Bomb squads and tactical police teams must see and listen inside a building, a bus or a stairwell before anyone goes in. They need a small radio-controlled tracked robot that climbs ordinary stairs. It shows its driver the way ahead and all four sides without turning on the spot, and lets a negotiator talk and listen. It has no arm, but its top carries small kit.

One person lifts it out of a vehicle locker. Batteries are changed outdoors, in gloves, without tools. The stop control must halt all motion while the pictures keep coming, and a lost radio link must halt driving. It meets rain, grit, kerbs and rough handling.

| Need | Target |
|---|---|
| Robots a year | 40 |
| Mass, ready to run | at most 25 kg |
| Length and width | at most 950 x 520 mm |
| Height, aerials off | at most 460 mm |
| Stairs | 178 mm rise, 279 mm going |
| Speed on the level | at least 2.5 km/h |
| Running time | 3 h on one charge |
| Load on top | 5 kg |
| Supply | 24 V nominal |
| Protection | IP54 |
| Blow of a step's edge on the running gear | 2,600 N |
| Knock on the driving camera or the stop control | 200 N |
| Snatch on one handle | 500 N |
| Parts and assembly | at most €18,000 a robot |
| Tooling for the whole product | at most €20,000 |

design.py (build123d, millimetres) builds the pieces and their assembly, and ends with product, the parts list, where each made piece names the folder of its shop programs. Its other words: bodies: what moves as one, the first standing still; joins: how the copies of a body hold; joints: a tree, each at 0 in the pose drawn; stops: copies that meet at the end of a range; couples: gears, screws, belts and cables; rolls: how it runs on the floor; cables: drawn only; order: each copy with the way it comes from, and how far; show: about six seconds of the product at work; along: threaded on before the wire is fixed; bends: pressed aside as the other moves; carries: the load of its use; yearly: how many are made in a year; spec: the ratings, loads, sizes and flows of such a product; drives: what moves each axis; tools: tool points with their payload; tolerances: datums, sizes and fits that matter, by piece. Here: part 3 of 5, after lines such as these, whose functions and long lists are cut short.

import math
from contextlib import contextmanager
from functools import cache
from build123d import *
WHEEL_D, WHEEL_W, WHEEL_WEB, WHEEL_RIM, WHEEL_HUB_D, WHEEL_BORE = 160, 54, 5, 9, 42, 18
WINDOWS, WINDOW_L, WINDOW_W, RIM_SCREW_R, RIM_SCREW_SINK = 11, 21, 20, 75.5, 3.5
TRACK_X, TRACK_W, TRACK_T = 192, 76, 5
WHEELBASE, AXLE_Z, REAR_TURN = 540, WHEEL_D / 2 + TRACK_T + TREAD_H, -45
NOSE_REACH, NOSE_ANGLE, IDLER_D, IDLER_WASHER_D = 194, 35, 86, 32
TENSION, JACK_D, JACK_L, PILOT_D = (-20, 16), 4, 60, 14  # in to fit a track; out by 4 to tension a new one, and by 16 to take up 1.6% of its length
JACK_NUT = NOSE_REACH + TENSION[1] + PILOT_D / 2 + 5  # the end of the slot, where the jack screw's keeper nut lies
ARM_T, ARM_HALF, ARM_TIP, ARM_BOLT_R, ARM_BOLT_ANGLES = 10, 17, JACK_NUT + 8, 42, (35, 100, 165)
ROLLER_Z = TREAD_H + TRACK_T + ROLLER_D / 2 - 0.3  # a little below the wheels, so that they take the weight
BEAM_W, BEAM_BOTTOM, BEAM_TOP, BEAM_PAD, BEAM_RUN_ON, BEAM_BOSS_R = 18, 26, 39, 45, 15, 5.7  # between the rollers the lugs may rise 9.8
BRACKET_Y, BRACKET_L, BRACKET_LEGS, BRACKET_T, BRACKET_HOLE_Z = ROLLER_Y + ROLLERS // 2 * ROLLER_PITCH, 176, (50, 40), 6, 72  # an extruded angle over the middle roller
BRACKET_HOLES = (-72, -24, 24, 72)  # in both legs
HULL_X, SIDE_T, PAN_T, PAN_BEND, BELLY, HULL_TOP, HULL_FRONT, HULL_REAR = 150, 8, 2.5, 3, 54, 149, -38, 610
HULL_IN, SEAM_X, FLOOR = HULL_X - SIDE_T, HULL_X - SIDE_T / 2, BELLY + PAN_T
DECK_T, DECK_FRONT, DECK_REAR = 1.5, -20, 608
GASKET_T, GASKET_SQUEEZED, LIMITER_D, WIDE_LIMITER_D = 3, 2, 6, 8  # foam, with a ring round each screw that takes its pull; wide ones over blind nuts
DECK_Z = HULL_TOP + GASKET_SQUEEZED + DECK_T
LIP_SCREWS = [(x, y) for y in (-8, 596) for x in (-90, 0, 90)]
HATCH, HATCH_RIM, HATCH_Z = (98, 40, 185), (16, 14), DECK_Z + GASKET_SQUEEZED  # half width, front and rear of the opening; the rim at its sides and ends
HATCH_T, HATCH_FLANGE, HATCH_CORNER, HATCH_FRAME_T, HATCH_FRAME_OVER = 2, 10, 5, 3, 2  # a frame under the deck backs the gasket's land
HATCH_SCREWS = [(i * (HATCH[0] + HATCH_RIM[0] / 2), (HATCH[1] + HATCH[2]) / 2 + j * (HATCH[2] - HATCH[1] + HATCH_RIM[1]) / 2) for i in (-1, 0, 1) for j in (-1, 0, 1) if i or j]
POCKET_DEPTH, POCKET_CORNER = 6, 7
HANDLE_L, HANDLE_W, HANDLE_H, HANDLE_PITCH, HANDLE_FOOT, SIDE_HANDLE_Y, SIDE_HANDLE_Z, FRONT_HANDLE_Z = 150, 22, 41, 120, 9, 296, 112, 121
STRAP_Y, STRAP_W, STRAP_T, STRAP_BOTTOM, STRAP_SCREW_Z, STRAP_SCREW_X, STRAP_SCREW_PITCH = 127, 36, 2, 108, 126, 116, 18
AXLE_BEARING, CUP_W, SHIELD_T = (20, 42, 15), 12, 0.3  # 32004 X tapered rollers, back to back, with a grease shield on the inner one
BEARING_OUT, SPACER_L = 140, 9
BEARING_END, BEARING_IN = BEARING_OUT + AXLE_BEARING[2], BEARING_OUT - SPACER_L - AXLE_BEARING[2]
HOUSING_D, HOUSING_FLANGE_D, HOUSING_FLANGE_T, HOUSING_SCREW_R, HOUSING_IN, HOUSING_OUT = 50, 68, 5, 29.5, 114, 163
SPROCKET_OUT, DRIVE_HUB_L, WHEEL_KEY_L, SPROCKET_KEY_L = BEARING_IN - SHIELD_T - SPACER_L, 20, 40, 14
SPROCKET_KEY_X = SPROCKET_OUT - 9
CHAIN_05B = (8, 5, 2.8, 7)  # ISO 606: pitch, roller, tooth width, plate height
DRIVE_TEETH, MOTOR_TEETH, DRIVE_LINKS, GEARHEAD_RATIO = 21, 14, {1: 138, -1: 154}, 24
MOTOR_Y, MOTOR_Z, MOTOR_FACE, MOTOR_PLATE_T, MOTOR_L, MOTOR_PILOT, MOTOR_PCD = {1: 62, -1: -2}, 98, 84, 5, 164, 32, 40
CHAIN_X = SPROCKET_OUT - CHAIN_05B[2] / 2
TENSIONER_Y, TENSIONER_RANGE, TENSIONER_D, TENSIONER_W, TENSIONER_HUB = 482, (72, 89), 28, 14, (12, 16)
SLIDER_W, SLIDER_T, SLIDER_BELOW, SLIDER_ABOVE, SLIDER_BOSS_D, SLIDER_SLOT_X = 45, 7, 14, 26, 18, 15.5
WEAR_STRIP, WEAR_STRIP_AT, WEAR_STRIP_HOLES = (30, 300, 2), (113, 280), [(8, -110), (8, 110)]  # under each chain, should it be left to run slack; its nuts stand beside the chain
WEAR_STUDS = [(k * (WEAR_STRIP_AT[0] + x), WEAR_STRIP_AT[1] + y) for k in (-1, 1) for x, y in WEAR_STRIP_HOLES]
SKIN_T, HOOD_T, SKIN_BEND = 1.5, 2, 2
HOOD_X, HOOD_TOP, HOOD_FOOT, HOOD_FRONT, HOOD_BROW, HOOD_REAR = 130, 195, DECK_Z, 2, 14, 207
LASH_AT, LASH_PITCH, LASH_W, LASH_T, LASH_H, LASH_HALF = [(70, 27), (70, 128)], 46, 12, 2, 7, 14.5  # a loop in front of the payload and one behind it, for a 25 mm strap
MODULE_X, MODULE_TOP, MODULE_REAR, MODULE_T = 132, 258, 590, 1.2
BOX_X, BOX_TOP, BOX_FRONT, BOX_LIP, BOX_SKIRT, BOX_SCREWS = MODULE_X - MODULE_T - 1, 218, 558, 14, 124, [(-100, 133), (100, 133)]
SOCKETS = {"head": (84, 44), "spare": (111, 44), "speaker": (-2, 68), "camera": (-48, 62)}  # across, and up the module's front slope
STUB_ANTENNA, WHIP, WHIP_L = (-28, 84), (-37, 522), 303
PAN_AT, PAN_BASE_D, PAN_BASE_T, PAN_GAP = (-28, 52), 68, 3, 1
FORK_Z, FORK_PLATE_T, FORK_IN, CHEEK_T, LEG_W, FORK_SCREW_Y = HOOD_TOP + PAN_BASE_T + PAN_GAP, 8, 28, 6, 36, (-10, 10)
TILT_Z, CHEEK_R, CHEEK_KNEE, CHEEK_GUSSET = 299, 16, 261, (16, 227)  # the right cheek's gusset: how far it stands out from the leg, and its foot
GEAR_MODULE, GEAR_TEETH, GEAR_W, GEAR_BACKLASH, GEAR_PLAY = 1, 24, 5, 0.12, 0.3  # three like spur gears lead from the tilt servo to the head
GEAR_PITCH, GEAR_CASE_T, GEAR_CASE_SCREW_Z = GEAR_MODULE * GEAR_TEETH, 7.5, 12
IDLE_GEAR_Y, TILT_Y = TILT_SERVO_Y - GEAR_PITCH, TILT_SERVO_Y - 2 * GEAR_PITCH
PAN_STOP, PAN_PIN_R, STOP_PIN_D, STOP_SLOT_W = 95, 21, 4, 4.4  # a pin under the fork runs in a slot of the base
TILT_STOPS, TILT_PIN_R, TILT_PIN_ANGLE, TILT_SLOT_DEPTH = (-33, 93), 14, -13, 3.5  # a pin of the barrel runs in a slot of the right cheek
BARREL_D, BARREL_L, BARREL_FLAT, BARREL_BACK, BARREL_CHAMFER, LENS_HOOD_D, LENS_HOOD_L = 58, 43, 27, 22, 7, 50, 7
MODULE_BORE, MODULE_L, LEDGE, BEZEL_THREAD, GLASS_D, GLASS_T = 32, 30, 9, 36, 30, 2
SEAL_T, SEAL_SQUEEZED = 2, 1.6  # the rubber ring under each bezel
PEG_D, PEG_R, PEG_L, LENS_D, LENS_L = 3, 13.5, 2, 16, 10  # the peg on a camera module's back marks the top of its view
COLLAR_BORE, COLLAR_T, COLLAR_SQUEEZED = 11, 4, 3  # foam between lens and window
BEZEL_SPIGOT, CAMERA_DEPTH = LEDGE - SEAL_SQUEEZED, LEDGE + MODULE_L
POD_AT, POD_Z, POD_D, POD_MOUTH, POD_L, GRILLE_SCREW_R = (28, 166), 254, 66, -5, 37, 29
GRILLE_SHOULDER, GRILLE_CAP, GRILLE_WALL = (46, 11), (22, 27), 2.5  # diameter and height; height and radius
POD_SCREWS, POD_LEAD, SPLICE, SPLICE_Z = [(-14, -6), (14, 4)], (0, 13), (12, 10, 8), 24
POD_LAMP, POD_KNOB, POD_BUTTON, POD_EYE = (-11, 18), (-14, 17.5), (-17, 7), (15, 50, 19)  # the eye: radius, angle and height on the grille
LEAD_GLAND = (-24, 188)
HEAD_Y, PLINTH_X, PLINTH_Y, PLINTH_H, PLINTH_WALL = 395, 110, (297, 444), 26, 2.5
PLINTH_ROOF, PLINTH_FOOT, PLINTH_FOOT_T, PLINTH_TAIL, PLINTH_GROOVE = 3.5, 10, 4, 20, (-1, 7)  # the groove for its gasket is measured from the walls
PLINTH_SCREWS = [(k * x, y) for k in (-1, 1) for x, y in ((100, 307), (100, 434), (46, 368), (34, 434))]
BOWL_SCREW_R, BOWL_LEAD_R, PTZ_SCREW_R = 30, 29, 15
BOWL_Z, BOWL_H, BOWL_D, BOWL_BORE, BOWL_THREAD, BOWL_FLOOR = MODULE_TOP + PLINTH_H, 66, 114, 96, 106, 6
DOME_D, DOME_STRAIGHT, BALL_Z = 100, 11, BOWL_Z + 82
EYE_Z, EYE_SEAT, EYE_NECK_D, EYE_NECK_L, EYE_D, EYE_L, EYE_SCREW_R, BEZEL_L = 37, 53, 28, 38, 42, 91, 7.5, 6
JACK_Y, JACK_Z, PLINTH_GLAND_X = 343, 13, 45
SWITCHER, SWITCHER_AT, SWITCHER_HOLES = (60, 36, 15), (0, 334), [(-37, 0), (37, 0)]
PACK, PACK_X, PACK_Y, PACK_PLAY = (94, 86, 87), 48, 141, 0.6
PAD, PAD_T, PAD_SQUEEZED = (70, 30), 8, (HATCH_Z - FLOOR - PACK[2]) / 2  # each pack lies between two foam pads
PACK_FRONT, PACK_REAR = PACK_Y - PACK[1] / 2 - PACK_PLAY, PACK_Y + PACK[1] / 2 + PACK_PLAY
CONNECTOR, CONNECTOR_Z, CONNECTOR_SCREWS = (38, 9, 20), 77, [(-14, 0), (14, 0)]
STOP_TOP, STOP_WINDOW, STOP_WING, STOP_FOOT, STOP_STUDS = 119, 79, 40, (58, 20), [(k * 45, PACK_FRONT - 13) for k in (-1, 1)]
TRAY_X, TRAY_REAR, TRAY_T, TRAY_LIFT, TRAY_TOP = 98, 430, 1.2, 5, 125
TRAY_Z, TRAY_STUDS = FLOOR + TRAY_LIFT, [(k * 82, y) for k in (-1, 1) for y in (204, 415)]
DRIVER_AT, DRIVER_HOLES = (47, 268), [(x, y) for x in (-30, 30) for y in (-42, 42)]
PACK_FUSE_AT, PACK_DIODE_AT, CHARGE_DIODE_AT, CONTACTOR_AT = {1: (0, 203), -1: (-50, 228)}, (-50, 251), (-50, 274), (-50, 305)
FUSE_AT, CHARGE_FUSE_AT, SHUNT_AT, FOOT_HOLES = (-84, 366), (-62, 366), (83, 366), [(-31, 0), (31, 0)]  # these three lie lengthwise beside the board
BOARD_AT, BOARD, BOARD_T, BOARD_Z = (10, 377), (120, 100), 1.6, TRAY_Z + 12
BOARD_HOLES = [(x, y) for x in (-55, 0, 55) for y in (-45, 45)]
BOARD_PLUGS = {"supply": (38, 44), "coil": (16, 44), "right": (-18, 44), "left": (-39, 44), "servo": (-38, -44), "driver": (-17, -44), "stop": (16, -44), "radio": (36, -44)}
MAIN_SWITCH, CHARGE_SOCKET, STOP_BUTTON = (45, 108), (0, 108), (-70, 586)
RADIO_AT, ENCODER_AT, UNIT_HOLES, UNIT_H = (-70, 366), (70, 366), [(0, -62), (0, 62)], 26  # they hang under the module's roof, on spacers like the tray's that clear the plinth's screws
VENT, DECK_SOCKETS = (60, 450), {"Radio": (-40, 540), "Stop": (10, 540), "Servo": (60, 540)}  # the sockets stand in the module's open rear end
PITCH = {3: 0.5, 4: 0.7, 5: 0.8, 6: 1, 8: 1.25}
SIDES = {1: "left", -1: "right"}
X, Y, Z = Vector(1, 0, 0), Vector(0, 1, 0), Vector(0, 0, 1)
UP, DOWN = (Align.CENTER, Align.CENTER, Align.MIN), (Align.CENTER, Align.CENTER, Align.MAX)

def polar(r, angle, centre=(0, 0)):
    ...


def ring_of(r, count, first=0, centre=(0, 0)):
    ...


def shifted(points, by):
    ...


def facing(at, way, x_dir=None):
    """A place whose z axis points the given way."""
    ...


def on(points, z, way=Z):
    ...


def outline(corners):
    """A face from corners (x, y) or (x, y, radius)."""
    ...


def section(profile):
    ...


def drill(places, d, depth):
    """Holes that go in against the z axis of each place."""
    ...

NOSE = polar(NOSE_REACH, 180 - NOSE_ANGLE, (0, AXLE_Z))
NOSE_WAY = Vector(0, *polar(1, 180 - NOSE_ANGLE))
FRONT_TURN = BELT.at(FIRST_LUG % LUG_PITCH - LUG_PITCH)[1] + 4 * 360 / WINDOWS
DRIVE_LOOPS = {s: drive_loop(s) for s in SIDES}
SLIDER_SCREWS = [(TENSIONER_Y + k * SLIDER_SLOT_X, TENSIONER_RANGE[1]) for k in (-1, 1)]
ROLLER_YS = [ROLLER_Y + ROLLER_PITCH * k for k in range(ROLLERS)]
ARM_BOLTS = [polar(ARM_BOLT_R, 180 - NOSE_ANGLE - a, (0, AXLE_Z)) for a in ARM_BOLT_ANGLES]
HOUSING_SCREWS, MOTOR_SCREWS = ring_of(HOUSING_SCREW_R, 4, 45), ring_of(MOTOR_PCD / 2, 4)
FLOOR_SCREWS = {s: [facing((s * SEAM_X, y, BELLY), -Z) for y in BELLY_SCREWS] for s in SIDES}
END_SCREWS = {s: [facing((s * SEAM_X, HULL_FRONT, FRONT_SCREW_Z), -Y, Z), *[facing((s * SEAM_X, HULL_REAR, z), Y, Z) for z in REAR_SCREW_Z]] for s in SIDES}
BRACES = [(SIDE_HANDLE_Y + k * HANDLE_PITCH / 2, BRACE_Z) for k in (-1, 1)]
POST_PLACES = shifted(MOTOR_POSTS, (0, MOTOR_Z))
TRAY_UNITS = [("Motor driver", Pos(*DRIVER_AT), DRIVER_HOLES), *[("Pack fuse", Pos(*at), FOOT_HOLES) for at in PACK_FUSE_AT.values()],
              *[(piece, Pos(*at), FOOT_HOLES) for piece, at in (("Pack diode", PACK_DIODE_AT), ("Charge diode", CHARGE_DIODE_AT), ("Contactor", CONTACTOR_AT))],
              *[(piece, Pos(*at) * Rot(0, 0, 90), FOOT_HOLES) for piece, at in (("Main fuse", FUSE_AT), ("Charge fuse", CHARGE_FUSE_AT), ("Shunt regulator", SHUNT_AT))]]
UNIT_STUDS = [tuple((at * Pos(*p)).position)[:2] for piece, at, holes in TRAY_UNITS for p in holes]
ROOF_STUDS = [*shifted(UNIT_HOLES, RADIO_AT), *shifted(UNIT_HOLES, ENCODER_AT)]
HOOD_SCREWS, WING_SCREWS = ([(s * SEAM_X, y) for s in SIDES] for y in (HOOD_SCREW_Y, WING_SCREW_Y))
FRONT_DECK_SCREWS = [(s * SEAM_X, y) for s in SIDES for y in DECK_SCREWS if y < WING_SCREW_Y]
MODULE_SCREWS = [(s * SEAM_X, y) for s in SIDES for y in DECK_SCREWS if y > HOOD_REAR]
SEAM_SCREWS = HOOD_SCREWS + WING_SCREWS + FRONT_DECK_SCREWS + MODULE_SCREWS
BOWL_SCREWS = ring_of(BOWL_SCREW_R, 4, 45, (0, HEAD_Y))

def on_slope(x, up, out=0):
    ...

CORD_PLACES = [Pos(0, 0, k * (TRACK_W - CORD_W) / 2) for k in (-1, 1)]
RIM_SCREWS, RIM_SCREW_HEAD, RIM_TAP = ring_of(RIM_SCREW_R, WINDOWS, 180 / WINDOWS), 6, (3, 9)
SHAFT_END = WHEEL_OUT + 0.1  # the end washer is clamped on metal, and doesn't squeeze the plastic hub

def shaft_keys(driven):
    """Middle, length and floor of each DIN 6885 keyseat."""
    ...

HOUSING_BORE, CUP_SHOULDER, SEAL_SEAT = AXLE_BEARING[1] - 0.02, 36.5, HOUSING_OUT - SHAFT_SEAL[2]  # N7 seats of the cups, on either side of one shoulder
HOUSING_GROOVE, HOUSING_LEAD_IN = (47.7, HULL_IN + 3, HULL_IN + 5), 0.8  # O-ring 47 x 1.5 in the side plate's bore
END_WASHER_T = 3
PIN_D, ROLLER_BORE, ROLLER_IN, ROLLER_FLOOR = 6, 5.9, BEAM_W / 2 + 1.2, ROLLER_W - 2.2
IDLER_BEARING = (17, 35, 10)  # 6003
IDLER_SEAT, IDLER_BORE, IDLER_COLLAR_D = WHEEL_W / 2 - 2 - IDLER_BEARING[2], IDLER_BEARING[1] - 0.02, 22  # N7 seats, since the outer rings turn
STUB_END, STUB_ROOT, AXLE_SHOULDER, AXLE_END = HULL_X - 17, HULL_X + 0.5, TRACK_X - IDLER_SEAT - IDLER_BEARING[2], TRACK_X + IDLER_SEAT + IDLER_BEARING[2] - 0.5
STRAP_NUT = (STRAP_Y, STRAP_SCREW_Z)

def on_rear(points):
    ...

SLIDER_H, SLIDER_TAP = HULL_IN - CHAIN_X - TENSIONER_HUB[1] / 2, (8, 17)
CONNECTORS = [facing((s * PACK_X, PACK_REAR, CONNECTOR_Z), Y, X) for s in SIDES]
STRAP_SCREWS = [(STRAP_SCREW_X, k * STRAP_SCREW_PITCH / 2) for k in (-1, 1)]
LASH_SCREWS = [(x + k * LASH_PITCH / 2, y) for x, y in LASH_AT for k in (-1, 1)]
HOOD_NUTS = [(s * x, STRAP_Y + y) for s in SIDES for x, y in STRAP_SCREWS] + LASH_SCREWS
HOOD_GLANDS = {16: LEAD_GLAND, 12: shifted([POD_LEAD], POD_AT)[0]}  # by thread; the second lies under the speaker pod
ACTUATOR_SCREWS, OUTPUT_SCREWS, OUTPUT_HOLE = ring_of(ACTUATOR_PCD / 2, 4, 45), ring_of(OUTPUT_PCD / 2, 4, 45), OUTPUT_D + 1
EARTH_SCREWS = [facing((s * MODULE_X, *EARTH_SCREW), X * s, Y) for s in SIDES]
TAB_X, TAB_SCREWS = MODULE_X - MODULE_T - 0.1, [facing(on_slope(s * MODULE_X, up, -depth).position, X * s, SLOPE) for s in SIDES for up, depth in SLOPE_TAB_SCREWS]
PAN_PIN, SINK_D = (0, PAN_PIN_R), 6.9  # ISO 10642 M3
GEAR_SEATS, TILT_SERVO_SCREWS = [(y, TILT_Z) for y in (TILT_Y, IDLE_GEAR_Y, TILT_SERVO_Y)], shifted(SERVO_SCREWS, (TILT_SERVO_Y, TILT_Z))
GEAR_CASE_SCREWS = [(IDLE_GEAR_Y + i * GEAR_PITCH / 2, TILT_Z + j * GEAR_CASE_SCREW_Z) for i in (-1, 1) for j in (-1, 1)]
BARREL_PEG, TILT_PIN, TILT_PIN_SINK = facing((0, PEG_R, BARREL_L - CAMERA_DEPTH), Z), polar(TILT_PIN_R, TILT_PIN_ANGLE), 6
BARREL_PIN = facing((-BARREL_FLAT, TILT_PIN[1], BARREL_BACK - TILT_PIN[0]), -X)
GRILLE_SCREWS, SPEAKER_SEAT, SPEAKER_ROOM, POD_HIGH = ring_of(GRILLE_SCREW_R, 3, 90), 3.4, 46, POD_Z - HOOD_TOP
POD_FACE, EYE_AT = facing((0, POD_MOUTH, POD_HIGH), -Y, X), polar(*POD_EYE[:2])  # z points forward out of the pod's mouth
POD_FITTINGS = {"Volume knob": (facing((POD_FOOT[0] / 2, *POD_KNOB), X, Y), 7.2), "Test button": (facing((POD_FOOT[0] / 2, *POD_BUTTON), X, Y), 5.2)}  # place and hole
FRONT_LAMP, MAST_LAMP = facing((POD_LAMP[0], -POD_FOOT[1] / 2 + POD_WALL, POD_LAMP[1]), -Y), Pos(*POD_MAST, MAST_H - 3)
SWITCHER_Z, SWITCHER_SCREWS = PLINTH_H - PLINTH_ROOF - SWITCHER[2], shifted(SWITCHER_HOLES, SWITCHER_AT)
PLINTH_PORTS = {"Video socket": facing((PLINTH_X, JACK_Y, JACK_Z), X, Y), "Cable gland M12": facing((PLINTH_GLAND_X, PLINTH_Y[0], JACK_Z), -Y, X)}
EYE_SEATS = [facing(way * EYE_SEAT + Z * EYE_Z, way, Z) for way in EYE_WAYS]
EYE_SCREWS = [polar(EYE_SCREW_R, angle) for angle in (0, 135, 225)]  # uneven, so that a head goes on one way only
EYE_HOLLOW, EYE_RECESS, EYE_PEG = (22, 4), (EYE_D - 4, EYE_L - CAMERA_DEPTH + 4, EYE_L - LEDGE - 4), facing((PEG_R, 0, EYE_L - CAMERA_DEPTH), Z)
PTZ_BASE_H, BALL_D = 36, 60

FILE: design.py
@cache
def make_dome_unit_yoke():
    """Its origin is the middle of the ball."""
    low = BOWL_Z + BOWL_FLOOR + PTZ_BASE_H + 0.2 - BALL_Z
    with BuildPart() as yoke:
        revolve(section([(0, low - 10), (12, low - 10), (12, low), (70, low), (70, low + 5), (0, low + 5)]), Axis.Z)
        for s in SIDES:
            extrude(Plane.YZ.offset(s * 27) * outline([(-15, low), (15, low), (13, 13, 11), (-13, 13, 11)]), 3, both=True)
        drill([facing((30, 0, 0), X)], 8.1, 60)
    return yoke.part


@cache
def make_dome_unit_ball():
    with BuildPart() as ball:
        Sphere(BALL_D / 2)
        Box(47.6, 2 * BALL_D, 2 * BALL_D, mode=Mode.INTERSECT)
        Cylinder(4, 60, rotation=(0, 90, 0))
        with Locations(facing((0, 0, 0), -Y)):
            Cylinder(14, BALL_D / 2 + 1, align=UP)
        drill([facing((0, -BALL_D / 2 - 1, 0), -Y)], 22, 3)
    return ball.part


SET_SCREW_IN, MOTOR_HUB_L = 3, 16
PLUG_L, SOCKET_L = 46, 10

# ---------------------------------------------------------------- assembly, step by step
# The screws of the wheels' rims have a nylon patch, and the thumb screws stay dry. The other screws take a thread sealant that doesn't harden,
# which the joins list only in the side plates
AT, BODIES, JOINS, ORDER, JOINTS, COUPLES, DRIVES, STOPS, BENDS = {}, {"frame": []}, [], [], [], [], [], [], []
benches = [ORDER]


def copy_of(piece, place, body):
    AT.setdefault(piece, []).append(place)
    name = f"{piece}-{len(AT[piece])}"
    BODIES.setdefault(body, []).append(name)
    return name


def vector(v):
    return [round(c, 6) + 0.0 for c in v]


def put(piece, places, body="frame", way=1, travel=40, **joins):
    """Fits copies of a piece. way: the direction they come from, or 1 or -1 for their own z axis."""
    several, steps = isinstance(places, list), {}
    names = [copy_of(piece, place, body) for place in (places if several else [places])]
    for name, place in zip(names, AT[piece][-len(names):]):
        steps.setdefault(tuple(vector(way if isinstance(way, Vector) else place.z_axis.direction * way)), []).append(name)
        JOINS.extend([name, other, kind] for kind, other in joins.items())
    benches[-1].extend({"put": copies, "from": list(source), "travel": travel} for source, copies in steps.items())
    return names if several else names[0]


def put_unit(parts, way, travel=60):
    """Fits the parts (piece, place, body) of one bought unit together."""
    names = [copy_of(*part) for part in parts]
    benches[-1].append({"put": names, "from": vector(way), "travel": travel})
    return names


def put_bearing(size, place, seat, outer_body, inner_body, way):
    outer, inner = put_unit([(f"Bearing {size} outer ring", place, outer_body), (f"Bearing {size} inner ring", place, inner_body)], way)
    JOINS.append([outer, seat, "press"])
    return inner


def wind(piece, place, body="frame"):
    name = copy_of(piece, place, body)
    benches[-1].append({"put": [name], "in_place": "wound"})  # a chain is laid round its sprockets and closed by its joining link
    return name


@contextmanager
def aside(name, way, travel, *further):
    """What is fitted within is built on the bench, and then goes in as one. further: more moves, counted from its place outward."""
    benches.append([])
    yield
    steps = benches.pop()
    route = {"path": [vector(move) for move in (way * travel, *further)]} if further else {"from": vector(way), "travel": travel}
    benches[-1].extend([{"group": name, "steps": steps}, {"put": [f"@{name}"], **route}])


def hinge(name, at, axis, carrier="frame", **more):
    JOINTS.append({"name": name, "type": "hinge", "on": carrier, "moves": name, "at": vector(at), "axis": vector(axis), **more})


def axial(s, x, y, z, turn=0):
    """On the side s: z points outward, and x at the angle turn from the robot's Y toward its Z."""
    return facing((s * x, y, z), X * s, (0, *polar(1, turn)))


def across(x, y=0, z=0, turn=0):
    """x is the robot's Y and y its Z, on either side."""
    return axial(1, x, y, z, turn)


FLIP = Rot(180, 0, 0)


def meshed(chain, loop, gap):
    """With a gap of the loop's first sprocket at that angle: the length to the chain's first roller, and the angle of a gap of the second."""
    pitch = chain[0]
    first = -(math.radians(loop.leave[0] - gap) * loop.wheels[0][2] % pitch)
    return first, loop.at(first + math.ceil((loop.runs[0] - first) / pitch) * pitch)[1]


DRIVE_MESH = {s: meshed(CHAIN_05B, loop, REAR_TURN) for s, loop in DRIVE_LOOPS.items()}
AXLES = {"front wheel": (0, FRONT_TURN), "drive": (WHEELBASE, REAR_TURN)}
WHEEL_TORQUE, WHEEL_PEAK, WHEEL_SPEED = 11.2, 25, 3600 * 6 / (GEARHEAD_RATIO * DRIVE_TEETH / MOTOR_TEETH)

# Belly pan with its studs, nuts, bow handle and stern fittings. The self-clinching parts lock by the sheet's flow into a groove, which is left out
belly = put("Belly pan", Pos())
put("Stud M4x12", on(STOP_STUDS + WEAR_STUDS, BELLY), way=-1, press=belly)
put("Stud M4x16", on(TRAY_STUDS, BELLY), way=-1, press=belly)
put("Blind nut M4", on(LIP_SCREWS, HULL_TOP - PAN_T, -Z) + [at * Pos(0, 0, -PAN_T) * FLIP for at in on_rear(BOX_SCREWS)], travel=6, press=belly)
bow = facing((0, HULL_FRONT, FRONT_HANDLE_Z), -Y, X)
put("Bridge handle", bow)
put("Cap screw M6x22", [bow * Pos(k * HANDLE_PITCH / 2, 0, HANDLE_FOOT) for k in (-1, 1)], travel=60)
put("Sealing washer M6", [bow * Pos(k * HANDLE_PITCH / 2, 0, -PAN_T) * FLIP for k in (-1, 1)], travel=15)
put("Lock nut M6", [bow * Pos(k * HANDLE_PITCH / 2, 0, -PAN_T - 1.6) * FLIP for k in (-1, 1)], travel=15)
for piece, nut, at in (("Main switch", "Thin nut M22", MAIN_SWITCH), ("Charge socket", "Thin nut M18", CHARGE_SOCKET)):
    put(piece, on_rear([at])[0], travel=60)
    put(nut, on_rear([at])[0] * Pos(0, 0, -PAN_T) * FLIP, travel=45)
put("Charge cap", on_rear([CHARGE_SOCKET])[0] * Pos(0, 0, 3))
put("Wear strip", [Pos(s * WEAR_STRIP_AT[0], WEAR_STRIP_AT[1], FLOOR) * Rot(0, 0, 90 - 90 * s) for s in SIDES])
put("Lock nut M4", on(WEAR_STUDS, FLOOR + WEAR_STRIP[2]))
put("Pack stop", Pos(), travel=110)
put("Lock nut M4", on(STOP_STUDS, FLOOR + SKIN_T))
PACK_PLACES = [(s * PACK_X, PACK_Y) for s in SIDES]
put("Pack pad", on(PACK_PLACES, FLOOR), glue=belly)

# Side plates with axles, gearmotors and chains; each screw that passes through one is set in thread sealant
wall = {}
for s, side in SIDES.items():
    with aside(f"{side} side", X * s, 260):
        wall[s] = put(f"{side.capitalize()} side plate", across(s * HULL_IN), glue=belly)  # polyurethane sealant
        put("Blind nut M4", axial(s, HULL_IN + POCKET_DEPTH, *STRAP_NUT) * FLIP, press=wall[s], glue=wall[s])  # it lies in the spray, so sealant is run round its head
        for axle, (y, turn) in AXLES.items():
            body, fixed, at = f"{side} {axle}", axial(s, 0, y, AXLE_Z), axial(s, 0, y, AXLE_Z, turn)
            with aside(f"{body} housing", X * -s, 60):
                housing = put("Bearing housing", fixed)
                put("O-ring 47x1.5", fixed * Pos(0, 0, sum(HOUSING_GROOVE[1:]) / 2), travel=30)
            put("Cap screw M4x12", [fixed * Pos(*p, HULL_IN - HOUSING_FLANGE_T) * FLIP for p in HOUSING_SCREWS], glue=wall[s])
            rings = [put_bearing(32004, at * Pos(0, 0, BEARING_OUT), housing, "frame", body, X * s)]
            put("Shaft seal", fixed * Pos(0, 0, SEAL_SEAT), press=housing)
            with aside(f"{body} shaft", X * s, 100):
                spindle = put("Drive shaft" if y else "Front shaft", at, body)
                put("Seal sleeve", at, body, travel=70, glue=spindle)  # retaining compound
            put("Shaft spacer", at * Pos(0, 0, BEARING_OUT - SPACER_L), body, -1, 60)
            rings.append(put_bearing(32004, at * Pos(0, 0, BEARING_OUT - SPACER_L) * FLIP, housing, "frame", body, X * -s))
            JOINS.extend([ring, spindle, "press"] for ring in rings)
            put("Grease shield", at * Pos(0, 0, BEARING_IN) * FLIP, body)
            if y:
                put("Shaft spacer", at * Pos(0, 0, SPROCKET_OUT), body, -1)
                put("Sprocket key", at * Pos(shaft_keys(True)[1][2], 0, SPROCKET_KEY_X), body, at.x_axis.direction, 10)
                sprocket = put("Drive sprocket", at * Pos(0, 0, SPROCKET_OUT) * FLIP, body)
            end = at * Pos(0, 0, SPROCKET_OUT - DRIVE_HUB_L if y else BEARING_IN - SHIELD_T) * FLIP
            put("End washer", end, body)
            put("Button screw M6x16", end * Pos(0, 0, END_WASHER_T), body)
            hinge(body, (s * TRACK_X, y, AXLE_Z), X)
        put("Motor post", [axial(s, MOTOR_FACE + MOTOR_PLATE_T, *p) for p in POST_PLACES], way=-1)
        with aside(f"{side} gearmotor", X * -s, 80):
            face, rotor = axial(s, MOTOR_FACE, MOTOR_Y[s], MOTOR_Z), axial(s, MOTOR_FACE, MOTOR_Y[s], MOTOR_Z, DRIVE_MESH[s][1])
            motor = put_unit([("Gearmotor", face, "frame"), ("Gearmotor shaft", rotor, f"{side} motor")], X * s)
            put("Motor plate", axial(s, MOTOR_FACE, 0, MOTOR_Z))
            put("Button screw M5x12", [face * Pos(*p, MOTOR_PLATE_T) for p in MOTOR_SCREWS])
            hub = rotor * Pos(0, 0, SPROCKET_OUT - MOTOR_FACE) * FLIP
            pinion = put("Motor sprocket", hub, f"{side} motor", -1)
            put("Set screw M3x4", hub * facing((0, 6 + 4, MOTOR_HUB_L - SET_SCREW_IN), Y), f"{side} motor", travel=8)
        put("Washer M5", [axial(s, MOTOR_FACE, *p) * FLIP for p in POST_PLACES], travel=10)
        put("Cap screw M5x65", [axial(s, MOTOR_FACE - 1, *p) * FLIP for p in POST_PLACES], travel=75, glue=wall[s])
        tensioner, centre = f"{side} chain roller", DRIVE_LOOPS[s].wheels[2][:2]
        slider = facing((s * HULL_IN, *centre), X * -s, Y * -s)
        put("Tensioner slider", slider)
        put("Washer M6", [axial(s, HULL_IN - SLIDER_T, *p) * FLIP for p in SLIDER_SCREWS], travel=30)
        put("Hex screw M6x16", [axial(s, HULL_IN - SLIDER_T - 1.6, *p) * FLIP for p in SLIDER_SCREWS], glue=wall[s])
        middle = axial(s, CHAIN_X, *centre)
        roller = put_unit([("Chain roller", middle, tensioner), ("Chain roller hub", middle, "frame")], X * -s, 25)[0]
        put("Button screw M8x30", slider * Pos(0, 0, SLIDER_H + TENSIONER_HUB[1]))
        chain = wind(f"{side.capitalize()} chain", across(s * CHAIN_X - CHAIN_05B[2] / 2))
    put("Button screw M4x10", FLOOR_SCREWS[s] + END_SCREWS[s])
    hinge(f"{side} motor", (s * SPROCKET_OUT, MOTOR_Y[s], MOTOR_Z), X)
    hinge(tensioner, middle.position, X)
    COUPLES.append({"follows": f"{side} motor", "drive": f"{side} drive", "between": [pinion, sprocket], "belt": chain})
    COUPLES.append({"follows": tensioner, "drive": f"{side} drive", "between": [roller, sprocket], "belt": chain, "crossed": True})
    DRIVES.append({"joint": f"{side} drive", "by": motor, "rated": WHEEL_TORQUE, "peak": WHEEL_PEAK, "speed": WHEEL_SPEED, "brake": True})

# Electrics, wired on their tray at the bench
put("Tray spacer", on(TRAY_STUDS, FLOOR))
with aside("electrics", Z, 110):
    tray = put("Electrics tray", Pos())
    put("Stud M4x12", on(UNIT_STUDS, TRAY_Z), way=-1, press=tray)
    put("Blind standoff M3x12", on(shifted(BOARD_HOLES, BOARD_AT), TRAY_Z), way=-1, press=tray)
    put("Pack connector", CONNECTORS, way=-1)
    put("Button screw M3x6", [at * Pos(*p, TRAY_T) for at in CONNECTORS for p in CONNECTOR_SCREWS], travel=15)
    for piece, at, holes in TRAY_UNITS:
        put(piece, at * Pos(0, 0, TRAY_Z + TRAY_T), travel=90)
        put("Lock nut M4", [at * place for place in on(holes, TRAY_Z + TRAY_T + 3)])
    put("Controller board", Pos(*BOARD_AT, BOARD_Z) * Rot(0, 0, 180), travel=90)
    put("Button screw M3x6", on(shifted(BOARD_HOLES, BOARD_AT), BOARD_Z + BOARD_T))
put("Lock nut M4", on(TRAY_STUDS, TRAY_Z + TRAY_T))
for p in BRACES:  # swung in under the sills
    ORDER.append({"put": [copy_of("Cross brace", across(0, *p), "frame")], "turn": {"at": [0, *p], "axis": vector(Z), "angle": 20}, "from": vector(Z), "travel": 40})
for s in SIDES:
    put("Brace screw M5x16", [axial(s, HULL_X, *p) for p in BRACES], glue=wall[s])

# Nose, wheels, rollers and side handles
track_wheels = {}
for s, side in SIDES.items():
    slide, idler, jack, at = f"{side} tension", f"{side} idler", f"{side} jack screw", axial(s, 0, *NOSE, 180 - NOSE_ANGLE)
    with aside(f"{side} nose", X * s, 60):
        arm = put("Nose arm", across(s * (HULL_X + ARM_T / 2) - ARM_T / 2, 0, AXLE_Z, 180 - NOSE_ANGLE))
        axle = put("Idler axle", at, slide)
        head = facing(Vector(s * (HULL_X + ARM_T / 2), 0, AXLE_Z) + NOSE_WAY * ARM_TIP, NOSE_WAY, X.cross(NOSE_WAY))
        keeper = put("Lock nut M4", head * Pos(0, 0, JACK_NUT - ARM_TIP) * FLIP, jack, X * -s, 15)
        screw = put("Hex screw M4x60", head, jack, travel=JACK_L + 5)
        clamp = put("Idler washer", at * Pos(0, 0, HULL_X - 6), slide, -1)
        put("Lock nut M8", at * Pos(0, 0, HULL_X - 6) * FLIP, slide)
        with aside(idler, X * s, 70):
            pulley = put("Idler", at * Pos(0, 0, TRACK_X), idler)
            put_bearing(6003, at * Pos(0, 0, AXLE_SHOULDER), pulley, idler, slide, X * -s)
            put("Idler spacer", at * Pos(0, 0, TRACK_X), slide, travel=50)
            put_bearing(6003, at * Pos(0, 0, TRACK_X + IDLER_SEAT), pulley, idler, slide, X * s)
        put("Idler washer", at * Pos(0, 0, TRACK_X + IDLER_SEAT + IDLER_BEARING[2]), slide)
        put("Button screw M8x20", at * Pos(0, 0, TRACK_X + IDLER_SEAT + IDLER_BEARING[2] + 6), slide)
    put("Button screw M6x20", [axial(s, HULL_X + ARM_T, *p) for p in ARM_BOLTS], glue=wall[s])
    hinge(jack, head.position, NOSE_WAY, range=[-360 * t / PITCH[JACK_D] for t in TENSION[::-1]], holds_by=[screw, arm])  # the track's pull presses its head on the arm
    JOINTS.append({"name": slide, "type": "slide", "on": "frame", "moves": slide, "at": [s * (HULL_X + ARM_T / 2), *NOSE], "axis": vector(NOSE_WAY), "range": list(TENSION), "holds_by": [clamp, arm]})
    COUPLES.append({"follows": slide, "drive": jack, "ratio": -PITCH[JACK_D] / 360, "between": [axle, screw]})
    STOPS.extend({"joint": slide, "at": end, "between": [axle, other]} for end, other in zip(TENSION, (arm, keeper)))
    hinge(idler, (s * TRACK_X, *NOSE), X, slide)
    track_wheels[s] = {idler: pulley}
    for axle, (y, turn) in AXLES.items():
        body, at = f"{side} {axle}", axial(s, TRACK_X, y, AXLE_Z, turn)
        put("Wheel key", at * Pos(shaft_keys(False)[0][2], 0, 0), body, at.x_axis.direction, 10)
        with aside(f"{body} halves", X * s, 70):
            track_wheels[s][body] = put("Inner wheel half", at * FLIP, body)
            put("Wheel hub", at, body, travel=50)
            put("Outer wheel half", at, body)
            put("Cap screw M3x12", [at * Pos(*p, WHEEL_W / 2 - RIM_SCREW_SINK) for p in RIM_SCREWS], body)
        put("End washer", at * Pos(0, 0, SHAFT_END - TRACK_X), body)
        put("Button screw M6x16", at * Pos(0, 0, SHAFT_END - TRACK_X + END_WASHER_T), body)
    with aside(f"{side} rollers", X * s, 60):
        beam = put("Roller beam", across(s * TRACK_X))
        put("Roller bush", [axial(k, k * s * TRACK_X + BEAM_W / 2, y, ROLLER_Z) for k in SIDES for y in ROLLER_YS], press=beam)
        for n, y in enumerate(ROLLER_YS, 1):
            body = f"{side} roller {n}"
            pin = put("Roller pin", across(s * TRACK_X, y, ROLLER_Z), body, travel=60)
            seats = [axial(k * s, k * TRACK_X + ROLLER_IN, y, ROLLER_Z) for k in SIDES]
            track_wheels[s][body] = put("Roller", seats, body, travel=25, press=pin)[0]
            put("Circlip 6", [seat * Pos(0, 0, ROLLER_FLOOR) for seat in seats], body, travel=8, snap=pin)
            hinge(body, (s * TRACK_X, y, ROLLER_Z), X)
        put("Beam bracket", Pos(0, BRACKET_Y) * Rot(0, 0, 90 - 90 * s))
        put("Button screw M5x16", on([(s * TRACK_X, BRACKET_Y + y) for y in BRACKET_HOLES], BEAM_PAD + BRACKET_T))
    put("Bracket screw M6x16", [axial(s, HULL_X + BRACKET_T, BRACKET_Y + y, BRACKET_HOLE_Z) for y in BRACKET_HOLES], glue=wall[s])
    grip = axial(s, HULL_X, SIDE_HANDLE_Y, SIDE_HANDLE_Z)
    put("Bridge handle", grip)
    put("Cap screw M6x16", [grip * Pos(k * HANDLE_PITCH / 2, 0, HANDLE_FOOT) for k in (-1, 1)], travel=60, glue=wall[s])

# Deck. The leads of its three sockets are long enough to be plugged into the board while it stands on its rear edge
put("Limiter", on(SEAM_SCREWS, HULL_TOP), travel=8)
put("Wide limiter", on(LIP_SCREWS, HULL_TOP), travel=8)
with aside("deck", Z, 60):
    deck = put("Deck", Pos(0, 0, DECK_Z - DECK_T))
    with aside("hatch frame", -Z, 30):
        backing = put("Hatch frame", Pos(0, 0, DECK_Z - DECK_T - HATCH_FRAME_T), glue=deck)  # structural adhesive all round, which seals it too
        put("Blind nut M4", on(HATCH_SCREWS, DECK_Z - DECK_T - HATCH_FRAME_T, -Z), press=backing)
    put("Deck gasket", Pos(0, 0, DECK_Z - DECK_T - GASKET_T), way=-1, glue=deck)
    for use, at in DECK_SOCKETS.items():
        put(f"{use} socket", Pos(*at, DECK_Z))
    put("Vent", Pos(*VENT, DECK_Z))
    put("Gland nut M12", on([VENT], DECK_Z - DECK_T, -Z))
    put("Thin nut M12", on(DECK_SOCKETS.values(), DECK_Z - DECK_T, -Z))
put("Button screw M4x10", on(LIP_SCREWS + FRONT_DECK_SCREWS, DECK_Z))

# The packs drop onto their connectors. They are changed without tools: two plugs, four thumb screws and two wing screws free the hood, eight thumb screws the hatch
put("Battery pack", on(PACK_PLACES, FLOOR + PAD_SQUEEZED), travel=110)
with aside("hatch", Z, 60):
    cover = put("Hatch cover", Pos(0, 0, HATCH_Z))
    put("Hatch gasket", Pos(0, 0, HATCH_Z - GASKET_T), way=-1, glue=cover)
    put("Limiter", on(HATCH_SCREWS, DECK_Z), way=-1, travel=8, glue=cover)
    put("Pack pad", on(PACK_PLACES, HATCH_Z - PAD_T), way=-1, glue=cover)
put("Thumb screw M4x12", on(HATCH_SCREWS, HATCH_Z + HATCH_T))


def put_camera(mouth, bezel_piece, body="frame"):
    """A camera module on its peg, its collar and seal, and the bezel with its bonded window that clamps them. The mouth's x points up."""
    module = put("Camera module", mouth * Pos(0, 0, -LEDGE), body, travel=50)
    put("Lens collar", mouth * Pos(0, 0, LENS_L - LEDGE), body, travel=15, glue=module)
    put("Camera seal", mouth * Pos(0, 0, -LEDGE - (SEAL_T - SEAL_SQUEEZED) / 2), body, travel=20)
    rim = put(bezel_piece, mouth, body)
    put("Window", mouth * Pos(0, 0, LENS_L - LEDGE + COLLAR_SQUEEZED), body, glue=rim)


# Module with the sensor head, the radio and the video encoder. It is wired on the bench; only the two leads to the deck's sockets leave it
BOWL_AT, BALL, UNIT_Z = Pos(0, HEAD_Y, BOWL_Z), Pos(0, HEAD_Y, BALL_Z), MODULE_TOP - MODULE_T - TRAY_LIFT

with aside("module", Z, 130):
    shell = put("Module housing", Pos())
    put("Button screw M3x8", TAB_SCREWS)
    put("Lock nut M3", [at * Pos(0, 0, TAB_X - MODULE_T - MODULE_X) * FLIP for at in TAB_SCREWS], travel=15)
    put("Stud M4x16", on(ROOF_STUDS, MODULE_TOP, -Z), way=-1, press=shell)
    for use, at in SOCKETS.items():
        put("Panel socket", on_slope(*at))
        put("Thin nut M14", on_slope(*at, -MODULE_T) * FLIP, travel=20)
        put("Dust cap" if use == "spare" else "Plug", on_slope(*at, 3))
    for piece, at in (("Stub antenna", on_slope(*STUB_ANTENNA)), ("Whip antenna", Pos(*WHIP, MODULE_TOP))):
        put(piece, at, travel=15)
        put("Thin nut M10", at * Pos(0, 0, -MODULE_T) * FLIP, travel=20)
    put("Clinch nut M4", [at * Pos(0, 0, -MODULE_T) * FLIP for at in EARTH_SCREWS], travel=15, press=shell)
    put("Earth screw", EARTH_SCREWS)
    with aside("sensor head", Z, 30):  # all its leads are plugged into the video switch from below, before it goes on the roof
        foot = Pos(0, 0, MODULE_TOP)
        plinth = put("Plinth", foot)
        put("Insert M4x6", [foot * at for at in on(PLINTH_SCREWS, 0, -Z) + on(SWITCHER_SCREWS, SWITCHER_Z + 3, -Z)], press=plinth)  # melted in
        for piece, at in PLINTH_PORTS.items():
            put(piece, foot * at, travel=20)
            put("Gland nut M12", foot * at * Pos(0, 0, -PLINTH_WALL) * FLIP, travel=12)
        with aside("dome", Z, 30):
            bowl = put("Dome bowl", BOWL_AT, glue=plinth)  # silicone sealant
            put("Lead grommet", [BOWL_AT * seat * Pos(0, 0, BOWL_BORE / 2 - EYE_SEAT - 0.4) * FLIP for seat in EYE_SEATS], travel=10, press=bowl)
            dome_unit = put_unit([("Dome unit base", BOWL_AT * Pos(0, 0, BOWL_FLOOR), "frame"), ("Dome unit yoke", BALL, "dome pan"), ("Dome unit ball", BALL, "dome tilt")], Z, 80)
            put("Button screw M3x12", on(ring_of(PTZ_SCREW_R, 4, 45, (0, HEAD_Y)), BOWL_Z, -Z))
            for seat in EYE_SEATS:
                put("Camera head", BOWL_AT * seat, travel=20, glue=bowl)  # silicone sealant
                put("Cap screw M3x10", [BOWL_AT * seat * Pos(*p, EYE_HOLLOW[1]) for p in EYE_SCREWS], travel=100)
                put_camera(BOWL_AT * seat * Pos(0, 0, EYE_L), "Bezel")
            put("O-ring 97x2", BOWL_AT * Pos(0, 0, BOWL_H - 0.75), travel=70)
            put("Dome", BOWL_AT * Pos(0, 0, BOWL_H), travel=70)
            put("Dome ring", BOWL_AT * Pos(0, 0, BOWL_H), travel=80)
        put("Button screw M4x10", on(BOWL_SCREWS, BOWL_Z - PLINTH_ROOF, -Z))
        put("Video switch", foot * Pos(*SWITCHER_AT, SWITCHER_Z), way=-1)
        put("Button screw M4x8", on(SWITCHER_SCREWS, MODULE_TOP + SWITCHER_Z, -Z))
        put("Plinth gasket", foot, way=-1, glue=plinth)
    put("Button screw M4x8", on(PLINTH_SCREWS, MODULE_TOP - MODULE_T, -Z))
    put("Tray spacer", on(ROOF_STUDS, MODULE_TOP - MODULE_T, -Z))
    for piece, at in (("Radio", RADIO_AT), ("Video encoder", ENCODER_AT)):
        put(piece, Pos(*at, UNIT_Z) * FLIP, travel=100)
    put("Lock nut M4", on(ROOF_STUDS, UNIT_Z - 3, -Z))
put("Button screw M4x12", on(MODULE_SCREWS, DECK_Z + MODULE_T), travel=20)
for use, at in DECK_SOCKETS.items():
    put(f"{use} plug", Pos(*at, DECK_Z + 3), travel=15)
with aside("rear box", Y, 70):
    put("Rear box", Pos())
    put("Stop button", Pos(*STOP_BUTTON, BOX_TOP), travel=60)
    put("Thin nut M22", on([STOP_BUTTON], BOX_TOP - SKIN_T, -Z), travel=50)
put("Button screw M4x8", [at * Pos(0, 0, SKIN_T) for at in on_rear(BOX_SCREWS)])
hinge("dome pan", BALL.position, Z)
hinge("dome tilt", BALL.position, -X, "dome pan", range=[0, 90])
DRIVES += [{"joint": joint, "by": dome_unit[k:k + 2], "rated": 0.1, "peak": 0.2, "speed": 60} for k, joint in enumerate(("dome pan", "dome tilt"))]

# Hood with the front camera and the speaker pod
PAN, FORK = Pos(*PAN_AT, HOOD_TOP), Pos(*PAN_AT, FORK_Z)
TILT = Pos(PAN_AT[0], PAN_AT[1] + TILT_Y, TILT_Z)
LEFT_CHEEK = across(PAN_AT[0] + FORK_IN, PAN_AT[1])
GEARS = [LEFT_CHEEK * Pos(*seat, CHEEK_T + GEAR_PLAY) for seat in GEAR_SEATS]
with aside("hood", Z, 120, Y * -60, Z * 100):
    hood = put("Hood", Pos())
    put("Clinch nut M4", on(HOOD_NUTS, HOOD_TOP - HOOD_T, -Z), press=hood)
    for d, at in HOOD_GLANDS.items():
        put(f"Cable gland M{d}", Pos(*at, HOOD_TOP))
        put(f"Gland nut M{d}", on([at], HOOD_TOP - HOOD_T, -Z))
    pan_servo = put_unit([("Pan servo", PAN * Pos(0, 0, -HOOD_T), "frame"), ("Pan servo output", FORK, "pan")], -Z)
    base = put("Pan base", PAN)
    put("Countersunk screw M3x10", [PAN * at for at in on(ACTUATOR_SCREWS, PAN_BASE_T - (SINK_D - 6.72) / 2)])
    with aside("turntable", Z, 30):
        fork = put("Fork plate", FORK, "pan")
        pan_pin = put("Dowel 4x10", FORK * Pos(*PAN_PIN, 0.5 - PAN_BASE_T - PAN_GAP), "pan", -1, press=fork)
    put("Button screw M3x12", [FORK * at for at in on(OUTPUT_SCREWS, FORK_PLATE_T)], "pan")
    put("Grommet", FORK * Pos(0, 0, FORK_PLATE_T), "pan", press=pan_servo[1])
    for s, side in SIDES.items():
        with aside(f"{side} cheek", X * s, 30):
            plate = put(f"{side.capitalize()} cheek", across(PAN_AT[0] + s * FORK_IN, PAN_AT[1]), "pan")
            put_bearing(686, TILT * axial(s, FORK_IN, 0, 0), plate, "pan", "tilt", X * -s)
            if s > 0:
                put("Dowel 4x10", GEARS[1] * Pos(0, 0, GEAR_W - 10), "pan", press=plate)
                seat = LEFT_CHEEK * Pos(*GEAR_SEATS[2])
                tilt_servo = put_unit([("Servo", seat, "pan"), ("Servo shaft", seat, "tilt servo")], -X)
                put("Button screw M3x12", [LEFT_CHEEK * at for at in on(TILT_SERVO_SCREWS, CHEEK_T)], "pan")
        put("Button screw M3x12", [axial(s, s * PAN_AT[0] + FORK_IN + CHEEK_T, PAN_AT[1] + y, FORK_Z + FORK_PLATE_T / 2) for y in FORK_SCREW_Y], "pan")
        if s > 0:
            with aside("camera", -X, 40):
                back = TILT * facing((0, BARREL_BACK, 0), -Y, X)
                barrel = put("Camera barrel", back, "tilt")
                for k, piece in ((1, "Drive trunnion"), (-1, "Idle trunnion")):
                    put(piece, TILT * axial(k, BARREL_FLAT, 0, 0), "tilt", press=barrel)
                put("Lead grommet", back * FLIP, "tilt", travel=10, press=barrel)
                tilt_pin = put("Dowel 4x10", back * BARREL_PIN * Pos(0, 0, -TILT_PIN_SINK), "tilt", travel=15, press=barrel)
                put_camera(back * Pos(0, 0, BARREL_L) * Rot(0, 0, 90), "Lens hood", "tilt")
    JOINS.extend([[f"Bearing 686 inner ring-{n}", f"{piece} trunnion-1", "press"] for n, piece in ((1, "Drive"), (2, "Idle"))])
    tilt_gears = [put("Tilt gear", GEARS[0], "tilt"), put("Idle gear", GEARS[1] * Rot(0, 0, 180 / GEAR_TEETH), "idle gear"), put("Tilt gear", GEARS[2], "tilt servo")]
    put("Gear case", LEFT_CHEEK * Pos(0, 0, CHEEK_T), "pan")
    put("Case screw M3x12", [LEFT_CHEEK * at for at in on(GEAR_CASE_SCREWS, CHEEK_T + GEAR_CASE_T)], "pan")
    with aside("speaker pod", Z, 40):
        foot = Pos(*POD_AT, HOOD_TOP)
        pod, mouth = put("Speaker pod", foot), foot * POD_FACE
        put("Insert M4x6", [foot * at for at in on(POD_SCREWS, 0, -Z)], press=pod)  # melted in
        put("Insert M3x4", [mouth * Pos(*p) for p in GRILLE_SCREWS], press=pod)  # melted in
        put("Splice block", foot * Pos(*POD_LEAD, SPLICE_Z), way=-1, glue=pod)
        put("Status lamp", foot * FRONT_LAMP * Pos(0, 0, -1), way=-1, travel=9, glue=pod)
        put("Status lamp", foot * MAST_LAMP, travel=10, glue=pod)
        for piece, (at, d) in POD_FITTINGS.items():
            put(piece, foot * at, travel=20, glue=pod)
        put("Speaker", mouth * Pos(0, 0, 3 - SPEAKER_SEAT), glue=pod)
        grille = put("Speaker grille", mouth)
        put("Microphone", mouth * Pos(0, 0, GRILLE_CAP[0] - 3), glue=grille)
        put("Talk lamp", mouth * Pos(*EYE_AT, POD_EYE[2]), glue=grille)
        put("Button screw M3x8", [mouth * Pos(*p, 3) for p in GRILLE_SCREWS])
    put("Button screw M4x8", on(shifted(POD_SCREWS, POD_AT), HOOD_TOP - HOOD_T, -Z))
    for s in SIDES:
        strap = Pos(0, STRAP_Y) * Rot(0, 0, 90 - 90 * s)
        put("Hood strap", strap, way=X * s)
        put("Button screw M4x8", [strap * at for at in on(STRAP_SCREWS, HOOD_TOP + STRAP_T)])
    put("Lashing loop", on(LASH_AT, HOOD_TOP))
    put("Button screw M4x8", on(LASH_SCREWS, HOOD_TOP + LASH_T))
put("Thumb screw M4x12", on(HOOD_SCREWS, HOOD_FOOT + HOOD_T))
put("Wing screw M4x12", [at * Rot(0, 0, 90) for at in on(WING_SCREWS, HOOD_FOOT + HOOD_T)], travel=20)
put("Strap screw", [axial(s, HULL_X + STRAP_T, *STRAP_NUT) for s in SIDES])
hinge("pan", (*PAN_AT, HOOD_TOP), Z, range=[-PAN_STOP, PAN_STOP])  # the controller keeps to 90 each way
hinge("tilt", TILT.position, -X, "pan", range=list(TILT_STOPS))  # the controller keeps 3 inside
for joint, at in (("idle gear", GEARS[1]), ("tilt servo", GEARS[2])):
    hinge(joint, at.position, -X, "pan")
STOPS.extend({"joint": "pan", "at": k * PAN_STOP, "between": [pan_pin, base]} for k in (1, -1))
STOPS.extend({"joint": "tilt", "at": end, "between": [tilt_pin, "Right cheek-1"]} for end in TILT_STOPS)
COUPLES += [{"follows": "idle gear", "drive": "tilt", "ratio": -1, "between": [tilt_gears[1], tilt_gears[0]]},
            {"follows": "tilt servo", "drive": "idle gear", "ratio": -1, "between": [tilt_gears[2], tilt_gears[1]]}]
DRIVES += [{"joint": "pan", "by": pan_servo, "rated": 0.6, "peak": 1.7, "speed": 45}, {"joint": "tilt", "by": tilt_servo, "rated": 0.5, "peak": 1.3, "speed": 45}]

# The tracks are walked on with the idlers run in
for s, side in SIDES.items():
    at = across(s * TRACK_X)
    cords, track = [copy_of("Track cord", at * place, "frame") for place in CORD_PLACES], copy_of("Track", at, "frame")  # they travel with the wheels
    JOINS.extend([track, cord, "overmould"] for cord in cords)
    BENDS.extend([cord, track_wheels[s][f"{side} idler"]] for cord in cords)  # the idler pushes them ahead of it as it tensions the track
    ORDER.append({"group": f"{side} track", "steps": [{"put": cords}, {"put": [track], "in_place": "poured"}]})  # laid up in plies with its cords and cured
    ORDER.append({"put": [f"@{side} track"], "in_place": "wound"})  # walked on from the side
    COUPLES += [{"follows": body, "drive": f"{side} drive", "between": [wheel, track_wheels[s][f"{side} drive"]], "belt": track} for body, wheel in track_wheels[s].items() if body != f"{side} drive"]


# ---------------------------------------------------------------- leads
def lead(d, colour, *corners):
    """A cable along straight runs with round corners. A corner is (x, y, z), or (body, x, y, z) off the frame."""
    bodies, points, through = [c[0] if len(c) == 4 else "frame" for c in corners], [Vector(*c[-3:]) for c in corners], []
    ways = [(b - a).normalized() for a, b in zip(points, points[1:])]
    for body, point, before, after in zip(bodies, points, ways[:1] + ways, ways + ways[-1:]):
        setback = max(3.6 * d * math.tan(math.radians(before.get_angle(after)) / 2), 2)
        spots = [(point, after)] if (before - after).length < 1e-6 else [(point - before * setback, before), (point + after * setback, after)]
        through += [[body, [round(c, 1) for c in spot], vector(way)] for spot, way in spots]
    return {"d": d, "finish": f"{colour} rubber", "through": through}


def plug(name, z=BOARD_Z + BOARD_T + 7):
    return BOARD_AT[0] - BOARD_PLUGS[name][0], BOARD_AT[1] - BOARD_PLUGS[name][1], z


def to_plug(name, z):
    return plug(name, z), plug(name)


def socket(use, out, beside=(0, 0)):
    return tuple((on_slope(*SOCKETS[use], out) * Pos(*beside)).position)


def behind(use, out, beside=(0, 0)):
    """Straight out of a panel socket's back."""
    return socket(use, -12, beside), socket(use, -out, beside)


def deck_socket(use, z):
    return *DECK_SOCKETS[use], z


def up_from(at, z, x=0, y=0, top=0):
    """From a terminal on top of a fuse holder or diode module up to a height."""
    return [(at[0] + x, at[1] + y, level) for level in (top or FUSE_TOP, z)]


def down_to(*terminal, **more):
    return up_from(*terminal, **more)[::-1]


def terminal(x, z, beside=0):
    """From a height down into the motor driver's terminal block."""
    return [(x, DRIVER_AT[1] + 24 + beside, level) for level in (z, TRAY_Z + TRAY_T + 32)]


FUSE_TOP, CONTACTOR_TOP, OVER, UNITS, UNDER_UNITS = TRAY_Z + TRAY_T + 22, TRAY_Z + TRAY_T + 42, HULL_TOP - 6, UNIT_Z - 15, UNIT_Z - UNIT_H
PLUG_TIP, EYE_BACK, EYE_LEVEL, PLINTH_MID = 3 + PLUG_L, EYE_SEAT + EYE_L - CAMERA_DEPTH, BOWL_Z + EYE_Z, MODULE_TOP + JACK_Z
(PAN_X, PAN_Y), (POD_X, POD_Y), ON_HATCH, UNDER_DECK, OVER_DECK = PAN_AT, POD_AT, HATCH_Z + 5, DECK_Z - 12, DECK_Z + PLUG_TIP
SPLICE_JOINT = (*POD_LEAD, SPLICE_Z + SPLICE[2] / 2)  # where the pod's leads meet the multicore's cores, in the potting
HEAD_COIL = [(x, 262 - k, z) for k, (x, z) in enumerate(ring_of(29, 8, -67.5, (60, PLINTH_MID + 27)))]


def in_pod(*corners):
    """Corners from the middle of the pod's foot."""
    return [(POD_X + x, POD_Y + y, HOOD_TOP + z) for x, y, z in corners]


def to_splice(x, y):
    """From the foot up into the splice block."""
    return [(POD_LEAD[0] + x, POD_LEAD[1] + y, SPLICE_Z - 5), SPLICE_JOINT]


def from_grille(x, *start):
    """Under the speaker's rim to the splice block's front."""
    low = POD_HIGH - 28.3
    return in_pod(*start, (x, POD_MOUTH - 5, POD_HIGH - 17), (x, POD_MOUTH - 1, POD_HIGH - 22), (x, POD_MOUTH - 1, low), (x, POD_LEAD[1] - SPLICE[1] / 2, low), SPLICE_JOINT)


def from_gland(x, y, low):
    """Up through the gland in the hood."""
    return [(LEAD_GLAND[0] + x, LEAD_GLAND[1] + y, z) for z in (low, HOOD_TOP + 36)]


# Rails
#   24 V from each LiFePO4 pack (50 A protection): its connector > its 40 A fuse > its half of the pack diode (6 mm2). No pack can feed the other,
#     and an empty bay is dead. One pack alone gives the most that is drawn, 2 x 18 + 3.9 A.
#   24 V, 40 A fuse: pack diode > main fuse > main switch (6 mm2).
#   24 V charge, 10 A fuse: socket in the stern > charge fuse > charge diode, one half to each pack's fuse (1.5 mm2). That socket is dead, and no other plug fits it.
#   24 V drive, 2 x 8 A rated and limited to 2 x 18 A: main switch > contactor > motor driver (6 mm2) > each gearmotor (2 x 1.5 mm2).
#     The diodes let no braking current back, so the shunt regulator across the driver burns it from 30 V: about 30 J a stop, and up to 50 W down a stair.
#   24 V logic, 7 A fuse on the board, 3.9 A at most: main switch > controller board (4 mm2), ahead of the contactor, so that video survives a stop.
#   24 V stop loop, 2.4 A: board > stop button > board > contactor coil, both brakes, the servos' converter, and 100 ohms that precharge the driver (in its command lead).
#     So the button cuts all six drives. Coil and brakes each have a low-side switch of their own. The contactor stays shut while the robot is parked: after 0.4 s
#     without a command the brakes are set, and they lift again only once the driver holds torque. The watchdog opens both switches if the controller stalls.
#   12 V servos, 3 A, from the stop loop, with a 2.5 A fuse before its converter and a 3.5 A fuse after: servo plug on the deck (4 A) > front camera's socket >
#     both servos (servo bus), 1.4 A each at stall; and on to the head's socket for the dome unit's two motors, 0.15 A.
#   12 V video, 3 A, from the logic rail, with a 3 A fuse: radio plug on the deck (16 A) > the radio, and through it the encoder, video switch, cameras and lamp, 2.2 A in all.
#   5 V, 0.2 A, from the logic rail by a converter of its own: the board's controller, and both motor encoders (in the brake cables). It doesn't leave the hull.
# The pod's speaker, microphone, lamps, volume knob and test button hang on the video encoder, through a splice block and one multicore; the driver takes serial commands from the board.
# The four sockets on the module share one pinout, so a swapped plug does no harm. The three on the deck are coded apart.
# The plugs and cable ties of the other leads inside the covers are left out
CABLES = [
    lead(5, "red", (PACK_X - 3, PACK_REAR, CONNECTOR_Z), (PACK_X - 3, PACK_FUSE_AT[1][1], CONNECTOR_Z), (PACK_FUSE_AT[1][0] + 23, PACK_FUSE_AT[1][1], CONNECTOR_Z)),  # left pack to its fuse
    lead(5, "red", (-PACK_X - 3, PACK_REAR, CONNECTOR_Z), (-PACK_X - 3, 196, CONNECTOR_Z), (-64, 208, CONNECTOR_Z), (-64, PACK_FUSE_AT[-1][1] - 10, CONNECTOR_Z)),  # right pack to its fuse
    lead(5, "red", *up_from(PACK_FUSE_AT[1], 107, -14), *down_to(PACK_DIODE_AT, 107, 18, -3)),  # left pack's fuse to the pack diode
    lead(5, "red", *up_from(PACK_FUSE_AT[-1], 107, 16, -4), *down_to(PACK_DIODE_AT, 107, -18, -3)),  # right pack's fuse to the pack diode
    lead(5, "black", (PACK_X + 3, PACK_REAR, CONNECTOR_Z), (PACK_X + 3, 207, CONNECTOR_Z), (PACK_X + 3, 207, 117), *terminal(27, 117, -3)),  # left pack to driver
    lead(5, "black", (3 - PACK_X, PACK_REAR, CONNECTOR_Z), (3 - PACK_X, 207, CONNECTOR_Z), (3 - PACK_X, 207, 123), *terminal(21, 123, -3)),  # right pack to driver
    lead(5, "red", *up_from(PACK_DIODE_AT, 123, 0, 3), (-78, 295, 123), *down_to(FUSE_AT, 123, 0, -16)),  # pack diode to main fuse
    lead(5, "red", *up_from(FUSE_AT, 115, 0, 16), (-78, 425, 115), (49, 515, 102), (49, HULL_REAR - 42, 102)),  # main fuse to main switch
    lead(5, "red", (41, HULL_REAR - 42, 113), (41, 520, 120), (-60, 410, 124), (-60, CONTACTOR_AT[1], 124), (-60, CONTACTOR_AT[1], CONTACTOR_TOP)),  # main switch to contactor
    lead(5, "red", (-40, CONTACTOR_AT[1], CONTACTOR_TOP), (-40, CONTACTOR_AT[1], 131), *terminal(37, 131, 3)),  # contactor to driver
    lead(5, "black", *up_from(SHUNT_AT, 124, 0, -16, top=CONTACTOR_TOP), *terminal(46, 124, 3)),  # shunt regulator, across the driver's supply
    lead(6, "black", (20, MOTOR_Y[1], MOTOR_Z + 30), (40, 68, OVER), (120, 90, OVER), (120, 250, OVER), *terminal(72, OVER)),  # left motor
    lead(6, "black", (-20, MOTOR_Y[-1] + 15, MOTOR_Z + 26), (-32, 36, OVER), (-130, 48, OVER), (-130, 278, OVER), *terminal(58, OVER)),  # right motor
    lead(5, "grey", (-73, MOTOR_Y[1], MOTOR_Z + 20), (-68, MOTOR_Y[1], OVER), (-118, 94, OVER), (-118, 246, OVER), (-112, 280, 133), *to_plug("left", 133)),  # left brake and encoder
    lead(5, "grey", (73, MOTOR_Y[-1] + 10, MOTOR_Z + 17.3), (66, 34, OVER), (130, 50, OVER), (130, 300, OVER), *to_plug("right", OVER)),  # right brake and encoder
    lead(4, "red", (-66, CONTACTOR_AT[1] + 11, CONTACTOR_TOP), (-66, CONTACTOR_AT[1] + 11, 120), *to_plug("supply", 120)),  # board supply
    lead(4, "black", *terminal(21, 110, 4)[::-1], *to_plug("supply", 110)),  # board return
    lead(3, "grey", (CONTACTOR_AT[0] + 22, CONTACTOR_AT[1], 97), (plug("coil")[0], CONTACTOR_AT[1], 97), *to_plug("coil", 97)),  # contactor coil
    lead(4, "grey", (DRIVER_AT[0] + 5, DRIVER_AT[1], TRAY_Z + TRAY_T + 20), (DRIVER_AT[0] + 5, DRIVER_AT[1], 103), (52, 300, 103), (39, 333, 103), *to_plug("driver", 103)),  # driver commands and precharge
    lead(3, "red", (3, HULL_REAR - 12, 108), (3, 575, 108), (-12, 545, 102), (-20, 500, 102), (-62, 465, 102), *down_to(CHARGE_FUSE_AT, 102, 0, 16)),  # charge socket, plus
    lead(3, "red", *up_from(CHARGE_FUSE_AT, 111, 0, -16), (-50, 325, 111), *down_to(CHARGE_DIODE_AT, 111)),  # charge fuse to charge diode
